We sell radio-controlled vehicles to hobbyists, and many of them ask for one machine that both drives and flies. We need a radio-controlled car that is also a quadcopter, for a first series.

1. It changes between driving and flying on command, with nothing to fold or swap by hand.
2. It fits a box 600 mm long, 500 mm wide and 250 mm high, measured over the turning propellers.
3. Wheels are at least 200 mm across, for rough grass and for looks. Nothing under the body hangs lower than 40 mm above the ground.
4. In a head-on bump, or lying on its back, it touches with its tyres and not with its propellers.
5. Aim for 1.15 kg ready to fly. Full thrust must be at least 1.8 times the real weight.
6. On the ground it reaches 5 m/s, climbs a 15° bank of short grass and turns round within a 2.5 m circle.
7. It runs up to 15 minutes on a charge, driving and flying mixed.
8. It takes the pack our customers own: lithium-polymer, 11.1 V, 2,200 mAh, 30C, 105 x 34 x 24 mm, with an XT60 plug and a balance plug. The pack comes out without tools, with the hands clear of the propellers' discs.
9. It obeys a six-channel 2.4 GHz transmitter. All motors stop if the signal is lost. A jammed wheel or steering must not stop the rotors. A low battery gives a warning, then a landing.
10. A small 720p camera looks forward, and its memory card comes out without opening the body.
11. A hard sideways knock on a wheel, or a struck propeller, should cost a cheap part and not the frame.
12. It is used outdoors in dry weather, on damp grass at times, but not in rain.
13. We plan 300 a year at a middle price. Tooling has to pay for itself over that number.

## Design

**Four rotors among four large wheels**

The box and the wheels fight each other. A small quadcopter of about a kilogram wants rotors of roughly 180 mm. In line with 200 mm wheels along each side, they need 2 x 200 + 2 x 178 = 756 mm, against 600 allowed. Inboard of the wheels, with 98 mm left between the discs for the body, the wheels' planes stand 243 mm from the centre line once a steered wheel clears its disc. At lock the wheels then span over 550 mm, against 500. Rotors above the wheels would be the first thing to touch when the car lies on its back.

So each rotor goes inside its wheel, and the wheel has no hub. Tyre, ring and rim take 17 mm of radius. A 200 mm wheel would leave an opening of about 166 mm, enough only for a 6-inch propeller. I take 220 mm wheels, which open to 185.6 mm at the blades' height, and 178 mm propellers, so 3.8 mm is left at each tip. With a 310 mm wheelbase and a 276 mm track, the car is 530 mm long over the tyres, 454 mm wide over the discs and 220 mm high. The discs stand out sideways, unguarded, and can cut. Each rim must carry a light hoop round its disc; the box leaves (500 - 454) / 2 = 23 mm a side. The 3.8 mm at the tips is too little for a hoop to pass through the wheel, so it has to be in two halves, and the inner half can go on only after the upper shell. Still to be worked out are the feet that hold the halves on the rim, and how stiff they must be to stay off the blades when pushed.

My tally of masses is 175 g of battery, 207 g of chassis, blocks and screws, 145 g of shells, 95 g of electronics, 95 g of drive and steering, 468 g of rims and tyred rings, and 136 g of rotor motors and propellers: 1.32 kg, or 13 N. I size with that and not with the 1.15 kg target. A 1500 rpm/V outrunner with a 7 x 4.5 propeller should give 6.5 N at 12,800 rpm. Four give 26 N, twice the weight.

**A wheel with no middle**

A thin bearing of some 190 mm bore would need a true, stiff seat and a seal against grit. I use gears instead. The ring has 198 inner teeth of module 1, and five 18-tooth guide gears and one 40-tooth gear at the bottom hold it. None stands at the height of the wheel's centre, because the blades pass there. Flanges on both sides of the teeth hold the ring sideways on the 6 mm wide gears, with 0.2 mm of play a side. The gears turn on steel pins between two 2 mm polycarbonate plates, 10 mm apart, and each pin's head and clip tie the plates together.

The ring is glass-filled nylon, which swells when damp. The top guide gear starts with 1.85 mm of mesh, and I estimate 0.9 mm when soaked. The second flange is moulded separately and glued on, since the toothed groove could not leave a simple mould in one piece.

**Driving the ring**

One motor between the rear wheels drives both, which saves a motor and a controller but gives no differential. A pinion straight into the ring's lowest teeth would put the axle 18 mm above the ground. With only the 40-tooth gear between, the axle is at 58 mm, the 28 mm motor hangs to 44 mm, and only 4 mm is left above the 40 mm limit for the skin and its gap. A connecting gear of 14 teeth lifts the axle to 69.5 mm. The ratio stays 198/14 = 14.1.

At 7,000 rpm the wheel turns at 495 rpm, and 0.691 m a turn gives 5.7 m/s. The motor's steady 0.06 N·m gives 0.06 x 14.1 / 0.11 = 7.7 N at the tyres, about 6.6 N after three meshes. The bank needs 13 x sin 15° = 3.4 N, plus about 1.3 N of rolling drag.

The 3 mm stainless axles rest in a short oil-filled bush at the wheel and in a slotted cup at the motor, so they follow the arm as it bends. The connecting gear turns at motor speed and gets an oil-filled bush too.

**Steering a wheel that holds a running rotor**

The steering axis is the rotor's own axis, so the whole front unit turns and the blade gap stays the same at every lock. The price is three motor leads that flex. A milled yoke and cap grip an acetal tongue under the arm, on a 3.93 mm steel kingpin.

One servo moves both knuckles through bowed acetal links, 25° at the inner wheel and 17° at the outer. The bow cushions the servo's gears. I estimate that it gives 0.12 mm a newton. The rotor's 0.08 N·m on the 27 mm horn is 3 N, so the knuckle yields 0.36 mm, or 0.8°. The two front rotors turn opposite ways, so these forces cancel at the servo. Its rated 0.2 N·m gives 11 N at the 18 mm arm.

**Frame, skin and knocks**

The chassis is one plate of 6 mm polycarbonate. Full thrust bends an arm where it leaves the spine with 6.5 N x 101 mm = 0.66 N·m. Its two ribs, together 12 mm wide, carry 9 MPa.

The flat plate is soft in twist. Two vacuum-formed shells of 0.8 mm polycarbonate sheet, tied across the seam by four lugs, close it into a box.

Each wheel unit hangs on two M2 nylon screws, 7 and 20 mm from the arm's end. At about 110 N in the farther one they hold 110 x 20 + 38 x 7 = 2.5 N·m, a blow of 31 to 34 N across the tyre's foot. At 34 N the arm's ribs, 81 mm above the ground and with a section modulus of 72 mm³, see 34 x 81 / 72 = 38 MPa. I estimate that the rim's pedestal folds at 63 N. M2.5 screws, with 3.39 mm² of thread against 2.07, would hold up to 55 N, with 62 MPa in the ribs, about all that polycarbonate bears. A landing on one wheel pushes it up 19 mm beyond the arm's end, and would part the M2 screws only at 2.5 / 0.019 = 130 N, ten times the car's weight. The ribs, 101 mm from the wheel's plane, reach 62 MPa at 62 x 72 / 101 = 44 N, so unless the shells carry most of the load the arm yields first. Its ribs must be made deeper. In front I also count on the jaws closing on the tongue, 0.2 mm away, before the kingpin bends.

Each propeller sits on a coned spigot 1.5 mm high, under a stretched EPDM ring, and tips off when struck.

**How 300 a year are made**

There are 6,000 guide gears a year and 1,200 each of drive gears, rings, flanges and tyres, so I plan moulds for them. The pinions and connecting gears, 600 of each, need true teeth and are moulded as well. Chassis, plates, blocks and yokes are flat or stepped, and are milled from sheet without moulds. The shells need only forming tools, and their walls lean 9° or more to leave them. Pins, sleeves and propeller collars are simple metal parts, and the motor bracket is laser cut and bent. Motors, servo, controllers, radio and camera are bought.

**Power and wiring**

Four rotor motors at 12.5 A and the drive motor at 8 A draw 58 A at most. The pack gives 66 A and its plug carries 60 A. The 12.5 A is an estimate, so the plug's narrow margin must be measured. A distribution board gives each controller its own fuse and keyed plug; the fuses, the board's regulator and the buzzer aren't in the model yet. The servo is fed from the drive controller's regulator, and the flight electronics from the board's, so jammed steering should leave the rotors alone. With a jammed wheel, the drive controller holds its motor to 8 A. The rotor motors' leads are tied to the arms and lie slack beyond the ties.

**Putting it together**

Each wheel is built on its outer plate, then slid on to its arm and screwed down. Electronics follow, then the upper shell, the lower shell and the propellers. The pack goes in last, through a magnetic belly hatch, so the car is whole before it is live. New wheel screws are cheap but slow to fit: the propellers and the upper shell must come off first, and in time the hoops too.

**Against the brief**

- Change of mode: met, nothing folds.
- Box: met, 530 x 454 x 220 mm without the hoops, which may add up to 23 mm a side.
- Wheels and clearance: met, 220 mm; the body clears 50 mm and the aerial 46 mm.
- Tyres touch first: missed. They do so head-on against a wall, and upside down on flat ground. A narrow post between body and wheel, or a knock from the side, can reach the blades until the hoops are on.
- Mass: missed, 1.32 kg against 1.15. I see no cheap way to lose 170 g. Will the buyer accept 1.32 kg plus the hoops? Thrust: to be measured with the hoops on. I estimate 2.0 times the weight without them; 1.8 times allows 26 / (1.8 x 9.81) = 1.47 kg, so the four may weigh at most 150 g together, and less if the thrust falls short.
- Speed: met by calculation, 5.7 m/s. Bank: enough force; grip of two driven wheels to be tested.
- Turning: 2.2 to 2.3 m over the propellers by geometry; to be tested, since the locked rear wheels push straight on.
- Running time: to be tested. I reckon with 18 A in a hover without the hoops, 18 x (1.47 / 1.32)^1.5 = 21 A if they weigh the full 150 g, and about 2.5 A driving. With a quarter of the time in the air, 15 minutes takes 1.6 to 1.8 Ah. With a fifth left in the pack to spare its cells, 0.8 x 2.2 = 1.76 Ah can be used, so the heaviest hoops take it all. Half in the air gives only 9 to 10 minutes.
- Pack: met; the bay is 108 x 36 mm, and the hatch ends more than 20 mm short of the discs, seen from below.
- Radio, stopping, jams and low battery: planned, to be tested. Losing the signal in the air means a fall, so telemetry warns the pilot of a weak signal; the level that leaves time to land is to be found by trial. There is no stop button, and the pack has no protection of its own. Four channels therefore fly and drive, the fifth changes the mode, and the sixth is a stop switch for all motors. At 3.3 V a cell the flight controller lands the car and also stops the drive.
- Camera: met, the card comes out through the chin.
- Knocks: to be tested, once the arms are strengthened for landings.
- Damp grass: to be tested, for the ring's swelling and for wear in the open, dry gears.
- Volume: not shown; quotes for the seven moulds must be set against other ways to make those parts. Price: not costed.

**Next**

The model below has no hoops yet. All five points hold up its release.

1. Work out and draw the hoops; measure thrust, current and weight.
2. Add the fuses, regulator and buzzer to the board, then try the three radio and battery safeguards, and jams, without propellers.
3. Deepen the arms' ribs, then try knocks and hard landings.
4. Ask the buyer about the weight and the share of flying.
5. Cost the moulds and the car.

design.py (build123d, millimetres) builds the pieces and their assembly, and ends with product, the parts list, where each made piece names the folder of its shop programs. Its other words: bodies: what moves as one, the first standing still; joins: how the copies of a body hold; joints: a tree, each at 0 in the pose drawn; loops: pins that close a linkage; couples: gears, screws, belts and cables; rolls: how it runs on the floor; cables: drawn only; order: each copy with the way it comes from, and how far; show: about six seconds of the product at work; along: threaded on before the wire is fixed; yearly: how many are made in a year; spec: the ratings, loads, sizes and flows of such a product; drives: what moves each axis; balances: it walks, flies, swims or balances. Part 1 of 3:

FILE: design.py
"""B: a radio-controlled car that flies. Each of its four hubless wheels surrounds a propeller. The nose points to -x."""

from bisect import bisect
from functools import cache
from math import acos, atan2, copysign, cos, degrees, hypot, pi, radians, sin, sqrt, tan

from build123d import *


# Layout
WHEELBASE, TRACK, TYRE_D = 310, 276, 220
AXLE_X, WHEEL_Y, HUB_Z = WHEELBASE / 2, TRACK / 2, TYRE_D / 2
CORNERS = {"front left": (-1, -1), "front right": (-1, 1), "rear left": (1, -1), "rear right": (1, 1)}
SIDES = {"left": -1, "right": 1}

# Tyre: hollow, with a chevron tread
TYRE_W, TYRE_SEAT_R, TYRE_WALL, TYRE_CROWN, TYRE_SHOULDER = 12, 104, 1.1, 1.8, 0.9
CHEVRONS, GROOVE_W, GROOVE_DEPTH, CHEVRON_SWEEP = 100, 2, 1.1, 3.5

# Gears: module 1, 20 degrees
MODULE, PRESSURE_ANGLE, TOOTH_PLAY = 1, 20, 0.1
RING_TEETH, GUIDE_TEETH, DRIVE_TEETH, IDLER_TEETH, PINION_TEETH = 198, 18, 40, 14, 14
GEAR_W, GEAR_WEB, GEAR_RIM, GEAR_BORE, HUB_D, HUB_W = 6, 1.2, 1.2, 3.2, 5.6, 9.7
PINION_HUB_D, PINION_BORE = 6.4, 2.92  # pressed on to the axle
IDLER_HUB_D, IDLER_SEAT, IDLER_BORE = 7.4, 4.92, 3.6  # its bush is pressed into the seat, up to the step
GUIDE_R, DRIVE_R = MODULE * (RING_TEETH - GUIDE_TEETH) / 2, MODULE * (RING_TEETH - DRIVE_TEETH) / 2
GUIDE_ANGLES, DRIVE_ANGLE = (-45, 45, 90, 135, 225), -90
IDLER_ANGLE, PINION_ANGLE = 69, 108  # each from the gear below it
DRAFT = 1.5

# Toothed ring: the teeth lie between two flanges, and the tyre sits on their beads
RING_TIP_R, RING_WEB_R, FLANGE_R, BEAD_R, LIP_R = 98.15, 101.4, 96.5, 102.5, 105
GROOVE_HALF, FLANGE_HALF, BEAD_HALF, TOOTH_DRAFT = 3.2, 4.2, 5.7, 0.6
LAP_W, LAP_T, LAP_GAP = 2, 1.1, 0.2  # the glued lap of the second flange
LIP_Z, LIP_T, BEAD_TOP_R = TYRE_W / 2 - TYRE_WALL, 1, BEAD_R + 0.4  # the lip lies inside the tyre

# Rim plates, in the wheel's plane from its centre
PLATE_T, PLATE_GAP = 2, 10
RIM_R, RIM_OPENING_R, LOBE_R, RELIEF_R = 97.5, 92.8, 85, 94.5
LOBE_HALF, LOBE_FOOT, RELIEF_HALF, RELIEF_FOOT = 11, 17, 11, 15  # degrees
NECK_HALF, NECK_FOOT, BAY = 22, -48, (40, -68.5)
POST_OFFSET = 10  # degrees beside a guide gear
POST_ANGLES = (-45 + POST_OFFSET, 45 - POST_OFFSET, 135 + POST_OFFSET, 225 - POST_OFFSET)
SPARE_ANGLES = (-45 - POST_OFFSET, 45 + POST_OFFSET, 90 - POST_OFFSET, 90 + POST_OFFSET, 135 - POST_OFFSET, 225 + POST_OFFSET)
POST_D, PIN_D, PIN_SEAT, PIN_PLAY, END_PLAY = 5, 3, 2.5, 0.03, 0.1
RIM_W = PLATE_GAP + 2 * PLATE_T
CLEAR_2, CLEAR_25, CLEAR_3, RELIEF_D, CUTTER_R = 2.2, 2.7, 3.4, 2.2, 1.2
EAR_SCREW_X, REAR_EAR_Z = 19, 85
SLOT_L, SLOT_W, SLOT_Z = 18, 2.4, 61.5
TONGUE_NOTCH = 11
RIM_PIN_D, RIM_PIN_HEAD, IDLER_HEAD, PIN_L = 2.95, (5, 1), (5.5, 1.5), 15.8
HEAD_ROUND, HEAD_ROOT, EDGE_BREAK, LEAD_IN = 0.4, 0.2, 0.3, 0.5
CLIP_D, CLIP_T, CLIP_GROOVE = 6, 0.6, (2.3, 0.7)  # DIN 6799 2.3

# Chassis
DECK_Z, DECK_T = 84, 6
KEEL_Z = DECK_Z - DECK_T
ARM_END = 119
ARM_EDGE, RIB_EDGE = 144.5, 151  # the rib of an arm that its motor's leads are tied to
CHASSIS = [(-186, 12), (-178, 90), (-169.5, 106), (-169.5, ARM_END), (-ARM_EDGE, ARM_END), (-ARM_EDGE, 37), (-136.5, 29),
           (136.5, 29), (ARM_EDGE, 37), (ARM_EDGE, ARM_END), (169.5, ARM_END), (169.5, 106), (178, 90), (180.5, 68)]
ARM_WINDOWS = {-1: [(RIB_EDGE, 12), (179.5, 12), (176.5, 52), (171, 61), (171, 83), (RIB_EDGE, 83)],
               1: [(RIB_EDGE, 26), (174, 26), (174, 56), (171, 61), (171, 83), (RIB_EDGE, 83)]}
WINDOWS = [(-133, -62, 20), (-55, -44, 11), (14, 45, 11), (56, 104, 20), (116, 141, 20)]  # from, to, half width
BAY_SIZE, BAY_DEPTH, BAY_CORNER = (108, 36), 4, 1.6  # the battery's seat, whose walls stop it at both ends
BAY_Z = KEEL_Z + BAY_DEPTH
STRAP_W, STRAP_T, STRAP_LAP, STRAP_SLOT = 16, 1.2, 26, (18, 3.4)
TINE_END, TINE_W = -215, 6.5  # carries the camera
SOCKET_DEPTH, TAIL_W, TAIL_PLAY, TAIL_END, TAIL_SCREWS = 2, 16, 0.1, 93, (99, 112)
TAIL_TOP = KEEL_Z + SOCKET_DEPTH
TAIL_Z = TAIL_TOP - DECK_T
ROOF_SCREWS = [(173.5, 88), (152.5, 88), (165.5, 112.5)]
RAIL_Y = 24.5
# The lower shell hangs on posts under the arms and beside the hatch, and on lugs that tie it to the upper shell
BELLY_SCREWS, HATCH_SCREW_X, LUG_X, LUG_Y = [(176, 66), (168.5, 99)], (-70, 108), 114, {-1: 50, 1: 50.1}
BELLY_POST_L, HATCH_POST_L, POST_FLATS, POST_STUD, POST_TAPPED = 10, 15, 4, 5.5, 6
BELLY_SEAT_Z, HATCH_SEAT_Z = KEEL_Z - BELLY_POST_L, KEEL_Z - HATCH_POST_L
LUG_FACE = [(63, 82), (61.75, 86.5), (59.9, 91)]  # y, z: it follows the upper shell's wall
LUG_FOOT, LUG_BACK = 7, [(56.5, 90), (57, 81), (46.5, 74)]

# Motor blocks and steering knuckle, from the wheel's centre with y inboard
BLOCK_HALF, BLOCK_CORNER, BLOCK_FOOT, BLOCK_BORE, BLOCK_RELIEF_D = 14.7, 3, 11, 12, 3.2
BLOCK_NECK, MOTOR_INSERT_D = PLATE_GAP - 0.05, 3
LEG_W, LEG_Z = 3, 64  # a rear block's legs, between the rim's plates
CAP_BORE, CAP_RECESS = (5, 3), (10, 1.5)  # for its screws' heads and the end of the motor's shaft
JAW_PLAY, JAW_HALF, YOKE_BASE, CAP_T, CAP_HALF, CAP_SCREW_X = 0.2, 9.5, 8.6, 6, 17.5, 12.5
CAP_Z, JAW_Z = TAIL_TOP + JAW_PLAY, TAIL_Z - JAW_PLAY
YOKE_Z = JAW_Z - YOKE_BASE
YOKE_PIN_X, YOKE_PIN_Z, YOKE_SCREW_Z = 6.5, 69.3, 76.5
TONGUE_R, KINGPIN_D, KINGPIN_BORE, KINGPIN_END, YOKE_PIN_BORE = 4.5, 3.93, 4, 4, 3.1
KINGPIN_L = CAP_Z - JAW_Z - END_PLAY
HORN_PIN, HORN_T, EYE_R, INSERT_D, INSERT_L = (27, 12), 4.6, 4.5, 4, 4
HORN_Z = YOKE_Z + HORN_T

# Steering links and servo
LINK_T, LINK_NECK, LINK_LEAN = 2.5, 7, 40  # the neck's width at an eye, and the angle at which it leaves
LINK_OUTER, LINK_INNER = (34.5, 21, 26), (23.5, 25, 17)  # of each edge: its bow, the length of its legs, the radius of its bends
BUSH_D, BUSH_L, BUSH_BORE, BUSH_FLANGE_D, BUSH_FLANGE_T, LINK_HOLE = 5, 2.8, 3.1, 7, 0.8, 5.1
SERVO_ARM, SERVO_PIN_Y, SERVO_ARM_T = 18, 5.5, 4.5
SERVO_X = -AXLE_X + HORN_PIN[0] - SERVO_ARM
SERVO_L, SERVO_W, SERVO_H, SERVO_OFFSET, SERVO_LUGS = 23, 12, 23, -5.5, 28
SERVO_SWING, SERVO_ARM_Z = 31, HORN_Z + BUSH_L  # the swing steers the inner wheel 25 degrees, the outer 17
LINK_SPAN = WHEEL_Y - HORN_PIN[1] - SERVO_PIN_Y

# Rotors
MOTOR_D, MOTOR_BASE, MOTOR_H, MOTOR_BOSS, MOTOR_EAR_R, MOTOR_EAR_T, SHAFT_D = 28, 4.5, 13.5, 16, 16.5, 1.6, 3
BELL_VENTS, BELL_VENT_R, BELL_SPOKE = 6, (5, 13), 2.6
COLLAR_D, COLLAR_H = 10, 6
SPIGOT_D, SPIGOT_H, SPIGOT_CONE = 5.5, 1.5, 0.6  # so low that a struck propeller tips off it
PROP_D, PROP_HUB_D, PROP_HUB_H, BAND_D = 178, 13, 7, 2
BLADE = [(4.5, 6.5, 4, 35), (13, 10.5, 2.8, 32), (25, 17, 2, 27), (45, 20, 1.6, 22), (65, 17, 1.3, 15.5), (80, 11.5, 1, 13),
         (86.5, 6.5, 0.8, 12), (PROP_D / 2, 1.6, 0.6, 11.5)]  # radius, chord, thickness, angle
THRUST = 6.5  # newtons a rotor at 12,800 rpm; the four lift twice the weight
PROP_ANGLES = {"front left": -15, "front right": 20, "rear left": 20, "rear right": -15}

# Rear drive
SHAFT_FIT = 3.03
FLAT, AXLE_START, AXLE_END = 0.5, 23.5, 144.5
SLEEVE_Y, SLEEVE_D, SLEEVE_L, SLEEVE_SCREW, SET_SCREW_L = 22, 7, 14, 3.5, 3
CUP_BORE, CUP_SLOT, CROSS_PIN, CROSS_PIN_Y = 3.2, (1.7, 5), (1.5, 6), 26
AXLE_BUSH_L, AXLE_BUSH_FLANGE, AXLE_BUSH_BORE, BUSH_SEAT, IDLER_BUSH_L = 4, (8, 1.5), 3.05, 4.97, 6  # ISO 2795 bushes
PINION_IN = PLATE_GAP / 2 - AXLE_BUSH_FLANGE[1] - 0.2  # from the wheel's plane to the hub's inner end, where the axle's flat begins
AXLE_FLAT = AXLE_END - WHEEL_Y + PINION_IN
GROUND_FACE, GROUND_L, GROUND_HOLES = 10, 19, [(-9.5, 0), (9.5, 0), (0, -8)]
BRACKET_T, BRACKET_BEND, BRACKET_W, BRACKET_FOOT, BRACKET_SCREW, BRACKET_CORNER, BRACKET_BORE = 1.5, 1.5, 38, 17, (14, 11.5), 3, 5
BRACKET_FACE = [(-BRACKET_W / 2, -1), (-4, -13), (4, -13), (BRACKET_W / 2, -1)]
MOTOR_WINDOW = (26, 22)

# Electrics
VOLTS, BATTERY = 11.1, (105, 34, 24)
BATTERY_X = -3
BOARD_X, BOARD_L, BOARD_W, BOARD_T, BOARD_CORNER, STACK_X, STACK_SPACER = 54, 64, 56, 1.2, 3, 28, 8
BOARD_Z = DECK_Z + STACK_SPACER
FLIGHT_X, FLIGHT_W, FLIGHT_T, FLIGHT_PITCH, FLIGHT_PAD = -30, 36, 1.6, 30.5, (26, 26, 3)
FLIGHT_Z = DECK_Z + FLIGHT_PAD[2]
PAD = (18, 10, 1)
ESC = (26, 16, 6)
ESC_X, ESC_Y = {-1: -80, 1: 110}, 24
RECEIVER_AT, AERIAL_Y, AERIAL_Z = (-3, -32), -42, 46
CAMERA, CAMERA_X, CAMERA_Z, LENS_X, LENS_Z = (24, 9, 22), -206, 82, -228, 89
TIE_W, TIE_T, TIE_Y, LEAD_D = 2.5, 1, 52, 1.5
# Plugs: length and width of the housing, pitch of the pins, their holes in the board
XT60, XT30, JST_PH, PLUG_GRIP = (15.4, 8, 7.2, 4.5), (10.2, 5.2, 5, 1.8), (9.9, 4.5, 2, 0.75), 0.03
POWER_SOCKET_H, POWER_PLUG_H, SIGNAL_SOCKET_H, SIGNAL_PLUG_H, BATTERY_SOCKET_H, BATTERY_PLUG_H = 4, 10, 6, 2.5, 16, 8
BALANCE_PLUG, BALANCE_AT = (7.5, 5.7, 12.4), (24, 70)  # JST XH; x and z, beside the pack
# The sockets on the distribution board: x, y, and the direction from minus to plus
INLET, SIGNAL_OUTLET = (23, 0, -90), (-27.5, 0, 90)
OUTLETS = [*((sx * 16, sy * 23, 180 if sx > 0 else 0) for sx, sy in CORNERS.values()), (28, 14.5, -90)]

# Body shells. Each is an arch from side to side, whose springing line lies SKIRT beyond the seam.
SEAM_Z, SEAM_GAP = 81, 0.4
SHELL_WALL, SHELL_SHEET = 0.5, 0.8  # the least wall after forming (the mean is 0.7), and the sheet
SKIRT, SHELL_DRAFT = 3, 9
# The plan: x of a rib's crown, then x and y of its foot
PLAN = [(-235, -233.5, 6), (-232.5, -230, 12), (-227, -224, 20), (-218, -215, 28), (-208, -204, 37),
        (-199, -197.5, 50), (-191, -191.5, 68), (-184, -185.5, 87), (-177, -179.5, 105), (-171, -174.5, 121), (-165, -169, 133),
        (-160, -157, 137), (-155, -145, 133), (-151, -140.5, 121), (-147, -139.5, 104), (-142, -138, 87), (-135, -133, 73),
        (-123, -121, 65), (-104, -103, 65), (-75, -75, 69), (-38, -38, 71.5), (0, 0, 72), (38, 38, 71), (75, 75, 68),
        (103, 102, 65), (122, 120, 65), (135, 132, 73), (142, 138, 87), (147, 139.5, 104), (151, 140.5, 121), (155, 145, 133),
        (160, 157, 137), (165, 169, 133), (171, 174.5, 121), (177, 180, 105), (184, 186, 87), (191, 192, 68), (198, 198, 52),
        (206, 206, 40), (215, 214, 30), (222, 221, 21), (227, 225.5, 12), (229.5, 228.3, 6)]
# Along the body: x, z of the crown, half width of the hump, radius of the edge
BACK = [(-236, 97, 54, 16), (-215, 101.5, 56, 16), (-190, 107, 61, 15), (-160, 111, 69, 14), (-130, 113.5, 84, 17), (-90, 117.5, 116, 25),
        (-40, 122, 140, 29), (20, 123, 145, 30), (80, 122, 128, 27), (125, 119, 82, 18), (160, 114, 68, 14), (190, 106, 64, 15),
        (210, 98, 58, 17), (230, 90, 54, 18)]
BELLY = [(-236, 68, 70, 15), (-210, 63, 70, 15), (-180, 59, 74, 14), (-150, 57, 80, 13), (-110, 54.5, 105, 21), (-60, 52, 125, 30),
         (0, 51.5, 130, 33), (55, 52, 118, 31), (115, 54.5, 80, 19), (160, 51, 60, 13), (190, 57, 60, 14), (230, 71, 60, 15)]
# Along the arms: y, z of the crown of a front and of a rear arm
ARM_TOP = [(0, 98, 98), (60, 96, 96.5), (90, 93, 93.5), (119, 91.5, 91), (140, 91, 90)]
ARM_BOTTOM = [(0, 64, 64), (60, 63, 63), (90, 62.5, 63.5), (119, 62.5, 64), (140, 63, 64.5)]
# Canopy: x, half width, z of the crown; it springs from CANOPY_BASE inside the body
CANOPY_BASE, CANOPY_FULL = 88, 0.8
CANOPY = [(-126, 8, 102), (-121, 19, 109), (-111, 28, 116.5), (-90, 38, 123.5), (-60, 46, 131), (-20, 51, 138.5), (20, 53, 141.5), (60, 52, 141),
          (100, 49, 139), (135, 45, 134), (165, 39, 125.5), (190, 30, 113), (207, 20, 100), (214, 10, 93)]
# Roof scoop: x, half width, z of its top
SCOOP_DEPTH = 16
SCOOP = [(10, 15, 146.5), (40, 15, 147.5), (70, 15, 146), (100, 15, 144), (135, 15, 138.5), (165, 14.5, 129), (188, 14, 115), (203, 13, 99)]
SCOOP_FRONT, SCOOP_RAKE = 24, 35
RIB_POINTS = 20
DIMPLE_R, DIMPLE_DRAFT, DIMPLE_ROUND = 3, 25, 1.2
BLISTERS, BLISTER_R = [(54, -40, 71), (143, -56, 77)], 17
LENS_WINDOW = (-229, 8.6, 10)  # x, length, width
LINK_NOTCH = [(-153, 125), (-153, 110), (-143, 100), (-130, 100), (-130, 125)]
VENTS = [(x, y) for x in (128, 136, 184, 192) for y in (-18, -9, 0, 9, 18)]  # before and behind the ground motor
VENT_D, SHELL_HOLE = 5, 3
# Openings in the belly, and the hatch that laps the larger: x, length, width, corner
CHIN_OPENING, BAY_OPENING, HATCH = (-204, 26, 30, 6), (19, 158, 60, 8), (19, 200, 70, 9)
HATCH_GAP, HATCH_BOSS_R, HATCH_GRIP = 0.4, 4.4, (121, 64, 14)  # the grip: x, z and radius of a hollow for a fingertip
MAGNET, PAN_HEADS = (6, 3), {2: (4, 1.6), 2.5: (5, 2.1), 3: (5.6, 2.4)}
MAGNET_Z = HATCH_SEAT_Z - SHELL_WALL - PAN_HEADS[2.5][1] - MAGNET[1]


def polar(r, angle, start=(0, 0)):
    return (start[0] + r * cos(radians(angle)), start[1] + r * sin(radians(angle)))


def both_sides(points):
    return [*points, *((x, -y) for x, y in reversed(points))]


def four_ways(points):
    return [(sx * x, sy * y) for sx, sy in CORNERS.values() for x, y in points]


UP = (Align.CENTER, Align.CENTER, Align.MIN)
DOWN = (Align.CENTER, Align.CENTER, Align.MAX)

DRIVE_AT = polar(DRIVE_R, DRIVE_ANGLE)
IDLER_AT = polar(MODULE * (DRIVE_TEETH + IDLER_TEETH) / 2, IDLER_ANGLE, DRIVE_AT)
PINION_AT = polar(MODULE * (IDLER_TEETH + PINION_TEETH) / 2, PINION_ANGLE, IDLER_AT)
SHAFT_X, SHAFT_Z = AXLE_X + PINION_AT[0], HUB_Z + PINION_AT[1]
GEAR_PINS = [*(polar(GUIDE_R, a) for a in GUIDE_ANGLES), DRIVE_AT]
POSTS = [polar(GUIDE_R, a) for a in POST_ANGLES]
SPARE_HOLES = [polar(GUIDE_R, a) for a in SPARE_ANGLES]
REAR_EAR_SCREWS = [(s * EAR_SCREW_X, DECK_Z - DECK_T / 2 - HUB_Z) for s in (-1, 1)]
FRONT_EAR_SCREWS = [(s * EAR_SCREW_X, YOKE_SCREW_Z - HUB_Z) for s in (-1, 1)]
YOKE_PINS = [(s * YOKE_PIN_X, YOKE_PIN_Z - HUB_Z) for s in (-1, 1)]
NOTCH_CORNERS = [(s * (BLOCK_HALF + 0.1), KEEL_Z - HUB_Z) for s in (-1, 1)]
MOTOR_SCREWS = [polar(MOTOR_EAR_R, a) for a in (45, 135, 225, 315)]
CAP_SCREWS = [(s * CAP_SCREW_X, 0) for s in (-1, 1)]
TAIL_HOLES = [(0, WHEEL_Y - y) for y in TAIL_SCREWS]
BLOCK_RELIEFS = four_ways([(BLOCK_HALF, BLOCK_NECK / 2)])
BLOCK_LEGS = [(s * (NECK_HALF - LEG_W / 2), 0) for s in (-1, 1)]
STACK_HOLES = four_ways([(STACK_X, RAIL_Y)])
STACK_SCREWS = [(BOARD_X + x, y) for x, y in STACK_HOLES]
BELLY_POSTS, LUG_SCREWS = four_ways(BELLY_SCREWS), [(sx * LUG_X, sy * LUG_Y[sx]) for sx, sy in CORNERS.values()]
HATCH_POSTS = [(x, s * RAIL_Y) for x in HATCH_SCREW_X for s in (-1, 1)]
SERVO_HOLES = [(SERVO_X + SERVO_OFFSET + s * SERVO_LUGS / 2, 0) for s in (-1, 1)]
BRACKET_HOLES = [(SHAFT_X + s * BRACKET_SCREW[0], GROUND_FACE + BRACKET_SCREW[1]) for s in (-1, 1)]
WHEEL_SCREWS = four_ways([(AXLE_X, y) for y in TAIL_SCREWS])


# ---------------------------------------------------------------- wheels

def tooth_outline(teeth, inner, outer, thickness):
    """Involute teeth between two radii, one of them centred on +x."""
    pitch = MODULE * teeth / 2
    base = pitch * cos(radians(PRESSURE_ANGLE))

    def involute(r):
        angle = acos(min(base / r, 1))
        return tan(angle) - angle

    start = max(base, inner)
    flank = [(r, degrees(thickness / 2 / pitch + involute(pitch) - involute(r))) for r in (start, (start + outer) / 2, outer)]
    edges = []
    for k in range(teeth):
        turn, following = 360 * k / teeth, 360 * (k + 1) / teeth
        rise, fall = ([polar(r, turn + way * a) for r, a in flank] for way in (-1, 1))
        feet = [polar(inner, a) for a in (turn - flank[0][1], turn + flank[0][1], following - flank[0][1])]
        for side in (rise, fall):
            edges.append(Edge.make_three_point_arc(*side) if teeth < RING_TEETH else Edge.make_line(side[0], side[2]))
        edges += [Edge.make_line(rise[2], fall[2]), Edge.make_line(feet[1], feet[2])]
        if start > inner:
            edges += [Edge.make_line(feet[0], rise[0]), Edge.make_line(fall[0], feet[1])]
    return Face(Wire(edges))


def gear_blank(teeth, hub_d, below=HUB_W / 2, web=True):
    """A moulded gear without its bore: toothed rim, central web and hub. below: how far the hub reaches down."""
    pitch = MODULE * teeth / 2
    root = pitch - 1.25 * MODULE
    outline = tooth_outline(teeth, root, pitch + MODULE, pi * MODULE / 2 - TOOTH_PLAY)
    lean = tan(radians(DRAFT))
    with BuildPart() as gear:
        extrude(outline, GEAR_W / 2, both=True)
        for face, reach in ((Plane.XY, HUB_W / 2), (-Plane.XY, below)):
            with Locations(face), Locations((0, 0, GEAR_WEB / 2)):
                if web:
                    Cone(root - GEAR_RIM - lean * GEAR_W / 2, root - GEAR_RIM, GEAR_W / 2, align=UP, mode=Mode.SUBTRACT)
                Cone(hub_d / 2, hub_d / 2 - lean * reach, reach - GEAR_WEB / 2, align=UP)
        if web:
            fillet([e for e in gear.edges().filter_by(GeomType.CIRCLE) if abs(abs(e.arc_center.Z) - GEAR_WEB / 2) < 0.01], GEAR_WEB / 4)
    return gear.part


def rim_gear(teeth):
    blank = gear_blank(teeth, HUB_D)
    with BuildPart() as gear:
        add(blank)
        with Locations(Plane.XY, -Plane.XY), Locations((0, 0, HUB_W / 2)):
            CounterSinkHole(GEAR_BORE / 2, GEAR_BORE / 2 + EDGE_BREAK, counter_sink_angle=90)
    return gear.part


def make_guide_gear():
    return rim_gear(GUIDE_TEETH)


def make_drive_gear():
    return rim_gear(DRIVE_TEETH)


def make_connecting_gear():
    """It turns as fast as the motor, and so runs on an oil-filled bush"""
    blank = gear_blank(IDLER_TEETH, IDLER_HUB_D, web=False)
    with BuildPart() as gear:
        add(blank)
        with Locations((0, 0, HUB_W / 2)):
            CounterSinkHole(IDLER_BORE / 2, IDLER_BORE / 2 + EDGE_BREAK, counter_sink_angle=90)
        Cylinder(IDLER_SEAT / 2, IDLER_BUSH_L, mode=Mode.SUBTRACT)
        with Locations((0, 0, -HUB_W / 2)):  # the mouth leads the bush in
            Cone(IDLER_SEAT / 2 + EDGE_BREAK, IDLER_SEAT / 2, (HUB_W - IDLER_BUSH_L) / 2, align=UP, mode=Mode.SUBTRACT)
    return gear.part


def make_pinion():
    """Its hub is shut in between the axle's bush and the outer plate, and so keeps the axle in the wheel"""
    blank = gear_blank(PINION_TEETH, PINION_HUB_D, below=PINION_IN)
    with BuildPart() as gear:
        add(blank)
        with BuildSketch():
            Circle(PINION_BORE / 2)
            split(bisect_by=Plane.YZ.offset(PINION_BORE / 2 - FLAT), keep=Keep.BOTTOM)
        extrude(amount=HUB_W, both=True, mode=Mode.SUBTRACT)
        chamfer(gear.faces().sort_by(Axis.Z)[0].inner_wires()[0].edges(), EDGE_BREAK)
    return gear.part


def flange_section(way):
    """From the lip inside the tyre, over the bead, down to the flange's inner edge."""
    return [(r, way * z) for r, z in [(LIP_R, LIP_Z), (TYRE_SEAT_R, LIP_Z), (TYRE_SEAT_R, BEAD_HALF), (BEAD_TOP_R, BEAD_HALF),
                                      (BEAD_R, FLANGE_HALF), (FLANGE_R, FLANGE_HALF), (FLANGE_R, GROOVE_HALF)]]


def make_toothed_ring():
    """Drawn dry, with no play in its teeth but their draft. Its glass lies round the ring and holds the swelling to about 0.15 mm on the
    radius in room air, 0.35 soaked: of 1.85 mm of mesh, the top guide gear then keeps 1.3 and 0.9."""
    lean, under = 2 * GROOVE_HALF * tan(radians(TOOTH_DRAFT)), LIP_Z - LIP_T
    gaps = tooth_outline(RING_TEETH, RING_TIP_R, MODULE * (RING_TEETH / 2 + 1.25), pi * MODULE / 2 + 2 * lean)
    with BuildPart() as ring:
        with BuildSketch(Plane.XZ):
            Polygon(*flange_section(1), (RING_TIP_R - 0.5, GROOVE_HALF), (RING_TIP_R - 0.5, -GROOVE_HALF), (RING_WEB_R, -GROOVE_HALF),
                    (RING_WEB_R + 2 * lean, GROOVE_HALF), (BEAD_TOP_R, GROOVE_HALF), (BEAD_TOP_R + under - GROOVE_HALF, under), (LIP_R, under), align=None)
        revolve(axis=Axis.Z)
        with BuildSketch(Plane.XY.offset(-GROOVE_HALF)):
            add(gaps)
        extrude(amount=2 * GROOVE_HALF, taper=TOOTH_DRAFT, mode=Mode.SUBTRACT)
    return ring.part


def make_ring_flange():
    """Its skirt laps the toothed ring's back, where the glue stays clear of the teeth and the tyre hides the joint"""
    inside, end = RING_WEB_R + LAP_GAP, LAP_W - GROOVE_HALF
    with BuildPart() as flange:
        with BuildSketch(Plane.XZ):
            Polygon(*flange_section(-1), (inside, -GROOVE_HALF), (inside, end - EDGE_BREAK), (inside + EDGE_BREAK, end),
                    (inside + LAP_T, end), (inside + LAP_T, -GROOVE_HALF), (LIP_R, -GROOVE_HALF), align=None)
        revolve(axis=Axis.Z)
    return flange.part


def tyre_blank(hollow=True):
    depth = TYRE_D / 2 - TYRE_SEAT_R
    with BuildPart() as blank:
        with BuildSketch(Plane.XZ) as section:
            with Locations((TYRE_SEAT_R, 0)):
                Rectangle(depth, TYRE_W, align=(Align.MIN, Align.CENTER))
                chamfer(section.vertices().group_by(Axis.X)[-1], TYRE_SHOULDER)
                if hollow:
                    RectangleRounded(2 * (depth - TYRE_CROWN), TYRE_W - 2 * TYRE_WALL, 1, mode=Mode.SUBTRACT)
        revolve(axis=Axis.Z)
    return blank.part


def make_tyre():
    reach = TYRE_W / 2 + 1
    with BuildPart() as groove:
        with BuildSketch(Plane.YZ.offset(TYRE_D / 2 - GROOVE_DEPTH)):
            front, back = -CHEVRON_SWEEP / 2, CHEVRON_SWEEP / 2
            Polygon((back + GROOVE_W / 2, reach), (front + GROOVE_W / 2, 0), (back + GROOVE_W / 2, -reach),
                    (back - GROOVE_W / 2, -reach), (front - GROOVE_W / 2, 0), (back - GROOVE_W / 2, reach), align=None)
        extrude(amount=2 * GROOVE_DEPTH, dir=(1, 0, 0))
    blank = tyre_blank()
    with BuildPart() as tyre:
        add(blank)
        with PolarLocations(0, CHEVRONS, 0.9):
            add(groove.part, mode=Mode.SUBTRACT)
    return tyre.part


def rim_outline(top, notch=None):
    """A rim plate without its holes. top: the pedestal's height; notch: its half width, its floor, and whether its corners are round."""
    top -= HUB_Z
    lower, upper = GUIDE_ANGLES[:2]
    with BuildSketch() as plate:
        with BuildLine():
            # Outer edge, relieved beside each guide gear
            for angle, following in zip(GUIDE_ANGLES, (*GUIDE_ANGLES[1:], lower + 360)):
                Line(polar(RIM_R, angle - RELIEF_FOOT), polar(RELIEF_R, angle - RELIEF_HALF))
                CenterArc((0, 0), RELIEF_R, angle - RELIEF_HALF, 2 * RELIEF_HALF)
                Line(polar(RELIEF_R, angle + RELIEF_HALF), polar(RIM_R, angle + RELIEF_FOOT))
                CenterArc((0, 0), RIM_R, angle + RELIEF_FOOT, following - angle - 2 * RELIEF_FOOT)
        make_face()
        with BuildLine():
            # Opening: pedestal, bay, lobes
            neck = Polyline((0, top), (NECK_HALF, top), (NECK_HALF, NECK_FOOT))
            bay = TangentArc(neck @ 1, BAY, tangent=(0, -1))
            ramp = TangentArc(BAY, polar(LOBE_R, lower - 2), tangent=bay % 1)
            RadiusArc(ramp @ 1, polar(LOBE_R, lower + LOBE_HALF), -LOBE_R)
            for angle, following in ((lower, upper), (upper, 90)):
                Line(polar(LOBE_R, angle + LOBE_HALF), polar(RIM_OPENING_R, angle + LOBE_FOOT))
                CenterArc((0, 0), RIM_OPENING_R, angle + LOBE_FOOT, following - angle - 2 * LOBE_FOOT)
                Line(polar(RIM_OPENING_R, following - LOBE_FOOT), polar(LOBE_R, following - LOBE_HALF))
                CenterArc((0, 0), LOBE_R, following - LOBE_HALF, LOBE_HALF * (1 if following == 90 else 2))
            mirror(about=Plane.YZ)
        make_face(mode=Mode.SUBTRACT)
        fillet([v for v in plate.vertices() if v.Y > top + 5 or hypot(v.X, v.Y) > LOBE_R - 0.5], 2.5)
        fillet([v for v in plate.vertices() if abs(v.Y - top) < 0.01 and abs(abs(v.X) - NECK_HALF) < 0.01], 1.5)
        if notch:
            half, floor, rounded = notch
            with Locations((0, top)):
                size = (2 * half, 2 * (top + HUB_Z - floor))
                RectangleRounded(*size, CUTTER_R, mode=Mode.SUBTRACT) if rounded else Rectangle(*size, mode=Mode.SUBTRACT)
    return plate.sketch


def rim_plate(outline, seats, holes):
    """seats, which have a lead-in on both faces, and holes: each a diameter and its places."""
    with BuildPart() as plate:
        extrude(outline, PLATE_T, dir=(0, 0, 1))
        for d, places in holes:
            with Locations(*places):
                Hole(d / 2)
        for d, places in seats:
            with Locations(*places), Locations(Plane.XY.offset(PLATE_T), -Plane.XY):
                CounterSinkHole(d / 2, d / 2 + EDGE_BREAK, counter_sink_angle=90)
    return plate.part


REAR_PLATE_SEATS = [(PIN_D, [*GEAR_PINS, IDLER_AT]), (BUSH_SEAT, [PINION_AT])]
REAR_PLATE_HOLES = [(CLEAR_25, POSTS + SPARE_HOLES + REAR_EAR_SCREWS), (RELIEF_D, NOTCH_CORNERS)]
FRONT_PLATE_SEATS = [(PIN_D, GEAR_PINS), (PIN_SEAT, YOKE_PINS)]
FRONT_PLATE_HOLES = [(CLEAR_25, POSTS + SPARE_HOLES + FRONT_EAR_SCREWS)]


def rear_outline():
    return rim_outline(REAR_EAR_Z, (NOTCH_CORNERS[1][0], KEEL_Z, False))


def front_outline(inner):
    """The inner plate is notched for the pivot tongue; the notch's sides stop the knuckle in a knock, just past the servo's swing."""
    outline = rim_outline(CAP_Z, (TONGUE_NOTCH, JAW_Z - 0.2, True) if inner else None)
    with BuildSketch() as plate:
        add(outline)
        with Locations((0, SLOT_Z - HUB_Z)):
            SlotOverall(SLOT_L, SLOT_W, mode=Mode.SUBTRACT)
    return plate.sketch


def make_rear_rim_plate():
    return rim_plate(rear_outline(), REAR_PLATE_SEATS, REAR_PLATE_HOLES)


def make_front_outer_plate():
    return rim_plate(front_outline(False), FRONT_PLATE_SEATS, FRONT_PLATE_HOLES)


def make_front_inner_plate():
    return rim_plate(front_outline(True), FRONT_PLATE_SEATS, FRONT_PLATE_HOLES)


def shouldered_pin(d, length, end_d, end_length):
    with BuildPart() as pin:
        Cylinder(end_d / 2, length + 2 * end_length)
        chamfer(pin.edges().filter_by(GeomType.CIRCLE), EDGE_BREAK)
        Cylinder(d / 2, length)
    return pin.part


def make_yoke_pin():
    """Locates a yoke. The ear screws beside it shut its shoulders in between the rim's plates."""
    return shouldered_pin(PIN_D, PLATE_GAP - END_PLAY, PIN_SEAT - PIN_PLAY, PLATE_T)


def make_kingpin():
    """Its shoulders are shut in between yoke and cap"""
    return shouldered_pin(KINGPIN_D, KINGPIN_L, PIN_D - PIN_PLAY, KINGPIN_END)


def clip_pin(d, head, point):
    """Goes through both plates of a rim and ties them together, between its head and a clip."""
    with BuildPart() as pin:
        Cylinder(d / 2, PIN_L, align=DOWN)
        chamfer(pin.edges().sort_by(Axis.Z)[0], point)
        Cylinder(head[0] / 2, head[1], align=UP)
        with BuildSketch(Plane.XY.offset(-RIM_W)):  # the clip's groove
            Circle(PIN_D)
            Circle(CLIP_GROOVE[0] / 2, mode=Mode.SUBTRACT)
        extrude(amount=-CLIP_GROOVE[1], mode=Mode.SUBTRACT)
    return pin.part


def make_rim_pin():
    """Carries a guide gear or a drive gear."""
    blank = clip_pin(RIM_PIN_D, RIM_PIN_HEAD, LEAD_IN)
    with BuildPart() as pin:
        add(blank)
        fillet(pin.edges().filter_by(GeomType.CIRCLE).sort_by(Axis.Z)[-1], HEAD_ROUND)
        fillet(pin.edges().filter_by(GeomType.CIRCLE).filter_by_position(Axis.Z, 0, 0), HEAD_ROOT)
    return pin.part


def make_idler_pin():
    blank = clip_pin(PIN_D - PIN_PLAY, IDLER_HEAD, EDGE_BREAK)
    with BuildPart() as pin:
        add(blank)
        chamfer(pin.edges().filter_by(GeomType.CIRCLE).sort_by(Axis.Z)[-1], EDGE_BREAK)
    return pin.part


def make_bush():
    """Bears a steering link on its screw"""
    with BuildPart() as bush:
        Cylinder(BUSH_D / 2, BUSH_L, align=DOWN)
        Cylinder(BUSH_FLANGE_D / 2, BUSH_FLANGE_T, align=UP)
        chamfer(bush.edges().filter_by(GeomType.CIRCLE).sort_by(Axis.Z)[0], EDGE_BREAK)
        with Locations((0, 0, BUSH_FLANGE_T)):
            CounterSinkHole(BUSH_BORE / 2, BUSH_BORE / 2 + EDGE_BREAK, counter_sink_angle=90)
    return bush.part


# ---------------------------------------------------------------- chassis, blocks and steering

def chassis_outline():
    front, side = CHASSIS[0][0], CAMERA[1] / 2 + PAD[2]
    tine = [(front, side), (TINE_END, side), (TINE_END, side + TINE_W)]
    with BuildSketch() as plan:
        Polygon(*reversed([*tine, *both_sides(CHASSIS)]), align=None)
        fillet([v for v in plan.vertices() if v.X <= front and v.Y > 0], 2.5)
        fillet([v for v in plan.vertices() if abs(v.Y) < ARM_END - 1 and (v.X > front + 1 or v.Y < 0)], 6)
        fillet([v for v in plan.vertices() if abs(v.Y) > ARM_END - 1], 1.5)
        for sx, sy in CORNERS.values():
            with BuildSketch(mode=Mode.SUBTRACT) as window:
                Polygon(*[(sx * x, sy * y) for x, y in ARM_WINDOWS[sx]][::sx * sy], align=None)
                fillet(window.vertices(), 4)
        openings = [((a + b) / 2, 0, b - a, 2 * half, 5) for a, b, half in WINDOWS]
        openings += [(SHAFT_X, 0, *MOTOR_WINDOW, 2), (SERVO_X + SERVO_OFFSET, 0, SERVO_L + 0.6, SERVO_W + 0.6, 1.6)]
        openings += [(0, s * (BATTERY[1] + STRAP_T) / 2, *STRAP_SLOT, 1.6) for s in (-1, 1)]
        for x, y, length, width, corner in openings:
            with Locations((x, y)):
                RectangleRounded(length, width, corner, mode=Mode.SUBTRACT)
    return plan.sketch


def battery_bay():
    with BuildSketch() as bay:
        with Locations((BATTERY_X, 0)):
            RectangleRounded(*BAY_SIZE, BAY_CORNER)
    return bay.sketch


def tail_socket():
    """The seat of a wheel unit's tail under an arm, open toward the wheel."""
    with BuildSketch() as seat:
        with Locations((0, TAIL_END - TAIL_PLAY)):
            RectangleRounded(TAIL_W + TAIL_PLAY, ARM_END - TAIL_END + 6, 2, align=(Align.CENTER, Align.MIN))
    return seat.sketch


CHASSIS_HOLES = [(2.5, four_ways(ROOF_SCREWS) + STACK_SCREWS + BELLY_POSTS + HATCH_POSTS), (2, SERVO_HOLES), (3, BRACKET_HOLES), (CLEAR_2, WHEEL_SCREWS)]


def make_chassis():
    outline, seat, bay = chassis_outline(), tail_socket(), battery_bay()
    with BuildPart() as chassis:
        extrude(outline, DECK_T, dir=(0, 0, 1))
        with BuildSketch():
            with Locations(*(Location((sx * AXLE_X, 0), 0 if sy > 0 else 180) for sx, sy in CORNERS.values())):
                add(seat)
        extrude(amount=SOCKET_DEPTH, mode=Mode.SUBTRACT)
        extrude(bay, BAY_DEPTH, dir=(0, 0, 1), mode=Mode.SUBTRACT)
        for d, places in CHASSIS_HOLES:
            with Locations(*places):
                Hole(d / 2)
    return chassis.part


def block_outline():
    with BuildSketch() as plan:
        with Locations((0, -BLOCK_HALF)):
            RectangleRounded(2 * BLOCK_HALF, BLOCK_HALF + WHEEL_Y - ARM_END - 0.2, BLOCK_CORNER, align=(Align.CENTER, Align.MIN))
        Rectangle(2 * NECK_HALF, BLOCK_NECK)
        with BuildSketch() as tail:
            Rectangle(TAIL_W, WHEEL_Y - TAIL_END, align=(Align.CENTER, Align.MIN))
            fillet(tail.vertices().group_by(Axis.Y)[-1], BLOCK_CORNER)
        fillet([v for v in plan.vertices() if abs(abs(v.X) - TAIL_W / 2) < 0.01 and v.Y < WHEEL_Y - ARM_END], 1.6)
    return plan.sketch


def make_motor_block():
    """Joins a rear rim to its arm, and carries the rotor motor. The deck is z = 0."""
    outline, depth = block_outline(), DECK_Z - TAIL_Z
    with BuildPart() as block:
        extrude(outline, depth, dir=(0, 0, -1))
        with Locations((0, WHEEL_Y - ARM_END - 0.2, 0)):
            Box(50, 50, DECK_Z - TAIL_TOP, align=(Align.CENTER, Align.MIN, Align.MAX), mode=Mode.SUBTRACT)
        with Locations((0, BLOCK_FOOT, -DECK_T)):
            Box(50, 50, DECK_T, align=(Align.CENTER, Align.MAX, Align.MAX), mode=Mode.SUBTRACT)
        with Locations(*BLOCK_LEGS), Locations((0, 0, -DECK_T)):  # they back the plates below their ears against a push across the tyre
            Box(LEG_W, BLOCK_NECK, KEEL_Z - LEG_Z, align=DOWN)
        chamfer(block.edges().filter_by(Axis.X).group_by(Axis.Z)[0], LEAD_IN)
        for d, places in [(MOTOR_INSERT_D, MOTOR_SCREWS), (2, TAIL_HOLES), (BLOCK_RELIEF_D, BLOCK_RELIEFS), (BLOCK_BORE, [(0, 0)])]:
            with Locations(*places):
                Hole(d / 2)
        with Locations(Plane.XZ), Locations(*((s * EAR_SCREW_X, -DECK_T / 2) for s in (-1, 1))):
            Hole(CLEAR_25 / 2)
    return block.part


def tongue_outline():
    shoulder = WHEEL_Y - ARM_END - 2
    with BuildSketch() as plan:
        with BuildLine():
            lean = degrees(atan2(TAIL_W / 2 - TONGUE_R, shoulder))
            tip = CenterArc((0, 0), TONGUE_R, 180 + lean, 180 - 2 * lean)
            Polyline(tip @ 1, (TAIL_W / 2, shoulder), (TAIL_W / 2, WHEEL_Y - TAIL_END), (-TAIL_W / 2, WHEEL_Y - TAIL_END), (-TAIL_W / 2, shoulder), tip @ 0)
        make_face()
        fillet(plan.vertices().group_by(Axis.Y)[-1], BLOCK_CORNER)
    return plan.sketch


def make_pivot_tongue():
    """Screwed under a front arm; the knuckle turns on its tip"""
    outline = tongue_outline()
    with BuildPart() as tongue:
        extrude(outline, DECK_T, dir=(0, 0, 1))
        with Locations((0, 0, DECK_T)):
            CounterSinkHole(KINGPIN_BORE / 2, KINGPIN_BORE / 2 + EDGE_BREAK, counter_sink_angle=90)
        with Locations(*TAIL_HOLES):
            Hole(2 / 2)
    return tongue.part


def yoke_outline():
    half, (x, y) = PLATE_GAP / 2, HORN_PIN
    with BuildSketch() as plan:
        with BuildLine():
            Polyline((x - 3.5, y - 2.8), (x - 3.5, half), (-NECK_HALF, half), (-NECK_HALF, -half), (NECK_HALF, -half), (x + EYE_R, half), (x + EYE_R, y), (x - 3.5, y - 2.8))
        make_face()
        with Locations(HORN_PIN):
            Circle(EYE_R)
        fillet([v for v in plan.vertices() if v.X > NECK_HALF + 0.1 and abs(v.Y - half) < 0.01], 1.6)
    return plan.sketch


def make_left_yoke():
    """The knuckle's lower jaw, with the steering horn. Its underside is z = 0."""
    outline = yoke_outline()
    with BuildPart() as yoke:
        extrude(outline, CAP_Z - YOKE_Z, dir=(0, 0, 1))
        with Locations((0, 0, YOKE_BASE)):
            Box(2 * JAW_HALF, 50, 20, align=UP, mode=Mode.SUBTRACT)
        with Locations((NECK_HALF, 0, HORN_T)):
            Box(20, 50, 20, align=(Align.MIN, Align.CENTER, Align.MIN), mode=Mode.SUBTRACT)
        for d, places in [(PIN_D, [(0, 0)]), (2.5, CAP_SCREWS), (INSERT_D, [HORN_PIN])]:
            with Locations(*places):
                Hole(d / 2)
        for d, places in [(YOKE_PIN_BORE, YOKE_PINS), (CLEAR_25, FRONT_EAR_SCREWS)]:
            with Locations(Plane.XZ), Locations(*((x, z + HUB_Z - YOKE_Z) for x, z in places)):
                Hole(d / 2)
    return yoke.part


def make_right_yoke():
    left = make_left_yoke()
    with BuildPart() as yoke:
        add(mirror(left, Plane.XZ, mode=Mode.PRIVATE))
    return yoke.part


def cap_outline():
    with BuildSketch() as plan:
        Polygon(*both_sides([(CAP_HALF, 4), (BLOCK_HALF - 0.5, BLOCK_HALF), (0.5 - BLOCK_HALF, BLOCK_HALF), (-CAP_HALF, 4)]), align=None)
        fillet(plan.vertices(), BLOCK_CORNER)
    return plan.sketch


def make_knuckle_cap():
    """The knuckle's upper jaw, which carries a front rotor motor."""
    outline = cap_outline()
    with BuildPart() as cap:
        extrude(outline, CAP_T, dir=(0, 0, 1))
        with Locations((0, 0, CAP_T)):
            CounterBoreHole(PIN_D / 2, CAP_RECESS[0] / 2, CAP_RECESS[1])
        with Locations(*MOTOR_SCREWS):
            Hole(MOTOR_INSERT_D / 2)
        with Locations(*((x, y, CAP_T) for x, y in CAP_SCREWS)):
            CounterBoreHole(CLEAR_25 / 2, CAP_BORE[0] / 2, CAP_BORE[1])
    return cap.part


def link_outline():
    with BuildSketch() as plan:
        with BuildLine():
            edges = []
            for (bow, leg, bend), way in ((LINK_OUTER, 1), (LINK_INNER, -1)):
                x, y = polar(way * LINK_NECK / 2, 90 + LINK_LEAN)
                edges.append(FilletPolyline((x, y), (-bow, -leg), (-bow, leg - LINK_SPAN), (x, -y - LINK_SPAN), radius=bend))
            for end in (0, 1):
                Line(edges[0] @ end, edges[1] @ end)
        make_face()
        with Locations((0, 0), (0, -LINK_SPAN)):
            Circle(EYE_R)
        fillet([v for v in plan.vertices() if v.X > -EYE_R], 2)
    return plan.sketch


def make_steering_link():
    """Bowed to run inside the arm. It gives 0.12 mm a newton: little under steering loads, enough to cushion the servo in a knock."""
    outline = link_outline()
    with BuildPart() as link:
        extrude(outline, LINK_T / 2, both=True)
        with Locations((0, 0), (0, -LINK_SPAN)):
            Hole(LINK_HOLE / 2)
    return link.part


# ---------------------------------------------------------------- rear drive and rotors

def make_axle():
    """Its inner end is z = 0. It rests on two points, the sleeve's cup and the wheel's bush, and so follows the arm as that bends."""
    length = AXLE_END - AXLE_START
    with BuildPart() as axle:
        Cylinder(SHAFT_D / 2, length, align=UP)
        chamfer(axle.edges().filter_by(GeomType.CIRCLE), LEAD_IN)
        with Locations((SHAFT_D / 2 - FLAT, 0, length)):  # under the pinion only: the journal beside it is round
            Box(1, SHAFT_D, AXLE_FLAT, align=(Align.MIN, Align.CENTER, Align.MAX), mode=Mode.SUBTRACT)
        with Locations(Plane.YZ), Locations((0, CROSS_PIN_Y - AXLE_START)):
            Hole(CROSS_PIN[0] / 2)
    return axle.part


def make_sleeve():
    """Its lower half is screwed to the motor's shaft; its upper half is a cup, in whose slot the axle's cross pin slides and tilts"""
    width, depth = CUP_SLOT
    with BuildPart() as sleeve:
        Cylinder(SLEEVE_D / 2, SLEEVE_L)
        chamfer(sleeve.edges().filter_by(GeomType.CIRCLE), EDGE_BREAK)
        for face, d, reach in ((-Plane.XY, SHAFT_FIT, SLEEVE_L), (Plane.XY, CUP_BORE, SLEEVE_L / 2)):
            with Locations(face), Locations((0, 0, SLEEVE_L / 2)):
                CounterSinkHole(d / 2, d / 2 + EDGE_BREAK, reach, counter_sink_angle=90)
        with Locations((0, 0, SLEEVE_L / 2)):
            Box(SLEEVE_D, width, depth, align=DOWN, mode=Mode.SUBTRACT)
            mouth = sqrt(2) * (width / 2 + LEAD_IN)
            Box(SLEEVE_D, mouth, mouth, rotation=(45, 0, 0), mode=Mode.SUBTRACT)
        with Locations(Plane.YZ), Locations((0, -SLEEVE_SCREW)):
            Cylinder(3 / 2, SLEEVE_D, align=UP, mode=Mode.SUBTRACT)
    return sleeve.part


def make_motor_bracket():
    """The origin is on the motor's axis and mounting face; the foot lies under the chassis."""
    top, bend = KEEL_Z - SHAFT_Z, BRACKET_BEND + BRACKET_T
    with BuildPart() as bracket:
        with BuildSketch(Plane.YZ) as section:
            Polygon((0, -20), (BRACKET_T, -20), (BRACKET_T, top - BRACKET_T), (BRACKET_FOOT, top - BRACKET_T), (BRACKET_FOOT, top), (0, top), align=None)
            fillet(section.vertices().sort_by_distance((0, top))[0], bend)
            fillet(section.vertices().sort_by_distance((BRACKET_T, top - BRACKET_T))[0], BRACKET_BEND)
        extrude(amount=BRACKET_W / 2, both=True)
        with BuildSketch(Plane.XZ) as face:
            Polygon(*BRACKET_FACE, (BRACKET_W / 2, top), (-BRACKET_W / 2, top), align=None)
            fillet([v for v in face.vertices() if v.Y < 0], BRACKET_CORNER)
            Circle(BRACKET_BORE / 2, mode=Mode.SUBTRACT)
            with Locations(*GROUND_HOLES):
                Circle(CLEAR_3 / 2, mode=Mode.SUBTRACT)
        extrude(amount=-BRACKET_FOOT, mode=Mode.INTERSECT)
        with Locations(*((s * BRACKET_SCREW[0], BRACKET_SCREW[1]) for s in (-1, 1))):
            Hole(CLEAR_3 / 2)
    return bracket.part


def make_propeller_adapter():
    """Two screws hold it on the shaft, and take the rubber ring that holds the propeller."""
    with BuildPart() as adapter:
        Cylinder(COLLAR_D / 2, COLLAR_H, align=UP)
        Cylinder(SPIGOT_D / 2, COLLAR_H + SPIGOT_H, align=UP)
        for end, size in ((0, EDGE_BREAK), (-1, SPIGOT_CONE)):
            chamfer(adapter.edges().filter_by(GeomType.CIRCLE).sort_by(Axis.Z)[end], size)
        with Locations(-Plane.XY):
            CounterSinkHole(SHAFT_FIT / 2, SHAFT_FIT / 2 + EDGE_BREAK, counter_sink_angle=90)
        with Locations(Plane.XZ), Locations((0, COLLAR_H / 2)):
            Hole(2.5 / 2)
    return adapter.part


# ---------------------------------------------------------------- shells

def eased(rows, x):
    """The row at x, on smooth curves through the given rows."""
    x = min(max(x, rows[0][0]), rows[-1][0])
    k = min(bisect([r[0] for r in rows], x), len(rows) - 1)
    before, a, b, after = rows[max(k - 2, 0)], rows[k - 1], rows[k], rows[min(k + 1, len(rows) - 1)]
    step = b[0] - a[0]
    t = (x - a[0]) / step
    return [(1 + 2 * t) * (1 - t) ** 2 * a[i] + t * t * (3 - 2 * t) * b[i]
            + step * t * (1 - t) * ((1 - t) * (b[i] - before[i]) / (b[0] - before[0]) - t * (after[i] - a[i]) / (after[0] - a[0]))
            for i in range(1, len(a))]


@cache
def plan_line(between):
    """The plan with that many steps from each row to the next."""
    rows = [(k, *row) for k, row in enumerate(PLAN)]
    return [eased(rows, k / between) for k in range((len(PLAN) - 1) * between + 1)]

def from_edge(x, y):
    """How far a place lies inside the plan's outline."""
    feet = [(fx, fy) for _, fx, fy in plan_line(6)]
    feet = [(PLAN[0][0], 0), *feet, (PLAN[-1][0], 0)]
    gaps = []
    for (ax, ay), (bx, by) in zip(feet, feet[1:]):
        t = min(max(((x - ax) * (bx - ax) + (y - ay) * (by - ay)) / ((bx - ax) ** 2 + (by - ay) ** 2), 0), 1)
        gaps.append(hypot(x - ax - t * (bx - ax), y - ay - t * (by - ay)))
    return min(gaps)


@cache
def ribs(side):
    """Points on the outer face of the upper (side 1) or lower (side -1) shell, rib by rib."""
    spring, lean, grid = SEAM_Z - side * SKIRT, radians(SHELL_DRAFT), []
    for crown_x, foot_x, foot_y in plan_line(2):
        half, end = [], foot_y < PLAN[0][2] + 0.1
        sweep = radians(80)
        for k in range(RIB_POINTS + 1):
            out = sin(sweep * k / RIB_POINTS) / sin(sweep)
            x, y = crown_x + (foot_x - crown_x) * out ** 2, foot_y * out
            crown, hump, edge = eased(BACK if side > 0 else BELLY, x)
            front, rear = eased(ARM_TOP if side > 0 else ARM_BOTTOM, y)
            arm = front + (rear - front) * (0.5 + x / WHEELBASE)
            z = arm + (crown - arm) * (1 - min(y / hump, 1) ** 2) ** 2
            left = 1 if end or k == RIB_POINTS else 1 - min(from_edge(x, y) / edge, 1)
            rounding = (sqrt(1 - (left * cos(lean)) ** 2) - sin(lean)) / (1 - sin(lean))
            half.append(Vector(x, y, spring + (z - spring) * rounding))
        grid.append([Vector(p.X, -p.Y, p.Z) for p in half[:0:-1]] + half)
    return grid


def hull(side, wall):
    """Body and four arms as one loft; with a wall, the room inside."""
    grid, curves = ribs(side), []
    for i, rib in enumerate(grid):
        points = []
        for k, p in enumerate(rib):
            along = grid[min(i + 1, len(grid) - 1)][k] - grid[max(i - 1, 0)][k]
            across = rib[min(k + 1, len(rib) - 1)] - rib[max(k - 1, 0)]
            if i in (0, len(grid) - 1):
                along = Vector(0, 0, -side if i else side)
            elif k in (0, len(rib) - 1):
                across = Vector(0, 0, -side if k else side)
            normal = along.cross(across) * side
            points.append(p - normal.normalized() * wall)
        curves.append(Wire([Edge.make_spline(points, parameters=list(range(len(points))))]))
    top = Shell.make_loft(curves).face()
    return Solid(Shell([top, Face(Wire(top.edges()))])).fix()


def canopy(wall):
    """Lofted through arches that stand inside the body; with a wall, the room inside."""
    wires, first, last = [], CANOPY[0][0] + wall, CANOPY[-1][0] - wall
    for k in range(25):
        x = first + (last - first) * k / 24
        half, top = eased(CANOPY, x)
        slope = (eased(CANOPY, x + 1)[1] - eased(CANOPY, x - 1)[1]) / 2
        half, high = half - wall, top - CANOPY_BASE - wall * hypot(1, slope)
        turns = [pi * j / 16 for j in range(17)]
        points = [(x, half * copysign(abs(cos(t)) ** CANOPY_FULL, cos(t)) * (1 - 0.1 * sin(t)), CANOPY_BASE + high * sin(t) * (t < pi)) for t in turns]
        wires.append(Wire([Edge.make_spline(points, parameters=list(range(17))), Edge.make_line(points[-1], points[0])]))
    return Solid.make_loft(wires)


def scoop(wall):
    """The raised panel on the roof, with its raked front."""
    wires, first, last = [], SCOOP[0][0], SCOOP[-1][0] - wall
    for k in range(15):
        x = first + (last - first) * k / 14
        half, top = eased(SCOOP, x)
        slope = (eased(SCOOP, x + 1)[1] - eased(SCOOP, x - 1)[1]) / 2
        outside = [(half + 2.5, SCOOP_DEPTH, 8), (half + 1.2, 7, 14), (half, 3.6, 30), (half - 2, 1.7, 60), (half - 5, 0.8, 79), (half / 3, 0.1, 86)]  # y, drop, the way it faces
        side = [(y - wall * cos(radians(a)), top - drop - wall * sin(radians(a)) * hypot(1, slope)) for y, drop, a in outside]
        points = [(x, y, z) for y, z in side] + [(x, -y, z) for y, z in reversed(side)]
        wires.append(Wire([Edge.make_spline(points), Edge.make_line(points[-1], points[0])]))
    front = Plane((SCOOP_FRONT + wall, 0, SCOOP[0][2]), z_dir=(cos(radians(SCOOP_RAKE)), 0, -sin(radians(SCOOP_RAKE))))
    return Solid.make_loft(wires).split(front, Keep.TOP)


def dimples(places, floor, side, wall, radius=DIMPLE_R):
    """Cones that sink the shell down to its screws."""

    def ring(at, rise):
        r = radius + wall * tan(radians(45 - DIMPLE_DRAFT / 2)) + rise * tan(radians(DIMPLE_DRAFT))
        z = floor + side * (SHELL_WALL - wall + rise)
        return Wire([Edge.make_spline([(*polar(r, a, at), z) for a in range(10, 370, 30)], periodic=True)])

    return [Solid.make_loft([ring(at, 0), ring(at, 20)]) for at in places]


def upper_form(wall):
    solids = [hull(1, wall), canopy(wall), scoop(wall)]
    with BuildPart() as form:
        for solid in solids:
            add(solid)
        add(dimples(four_ways(ROOF_SCREWS), DECK_Z, 1, wall), mode=Mode.SUBTRACT)
    return form.part


def lower_form(wall):
    body = hull(-1, wall)
    with BuildPart() as form:
        add(body)
        with Locations(*BLISTERS):
            Sphere(BLISTER_R - wall, arc_size1=-90, arc_size2=-20, align=None)
        add(dimples(BELLY_POSTS + LUG_SCREWS, BELLY_SEAT_Z, -1, wall) + dimples(HATCH_POSTS, HATCH_SEAT_Z, -1, wall), mode=Mode.SUBTRACT)
    return form.part


def hatch_form(wall):
    """Just outside the belly, with four bosses that nest in the belly's dimples, and a grip at the rear edge."""
    body, (x, z, r) = hull(-1, wall - SHELL_WALL - HATCH_GAP), HATCH_GRIP
    with BuildPart() as form:
        add(body)
        with Locations((x, 0, z)):
            Sphere(r - wall, arc_size1=-90, arc_size2=-20, align=None)
        add(dimples(HATCH_POSTS, MAGNET_Z, -1, wall, HATCH_BOSS_R), mode=Mode.SUBTRACT)
    return form.part


def make_upper_shell():
    outer, inner = upper_form(0), upper_form(SHELL_WALL)
    with BuildPart() as shell:
        add(outer)
        fillet([e for e in shell.edges() if e.is_closed and e.length < 60 and e.center().Z > DECK_Z + 2], DIMPLE_ROUND)
        with Locations((0, 0, SEAM_Z + SEAM_GAP / 2)):
            Box(500, 2 * ARM_END, 100, align=UP, mode=Mode.INTERSECT)
        add(inner, mode=Mode.SUBTRACT)
        with BuildSketch(Plane.XY.offset(SEAM_Z)):
            with Locations(*four_ways(ROOF_SCREWS)):
                Circle(SHELL_HOLE / 2)
            with Locations((LENS_WINDOW[0], 0)):
                RectangleRounded(*LENS_WINDOW[1:], 2)
        extrude(amount=30, mode=Mode.SUBTRACT)
    return shell.part


def link_notch(sy):
    with BuildSketch() as notch:
        Polygon(*[(x, sy * y) for x, y in LINK_NOTCH][::sy], align=None)
        fillet(notch.vertices(), 3.2)
    return notch.sketch


def belly_panel(x, length, width, corner):
    with BuildSketch() as panel:
        with Locations((x, 0)):
            RectangleRounded(length, width, corner)
    return panel.sketch
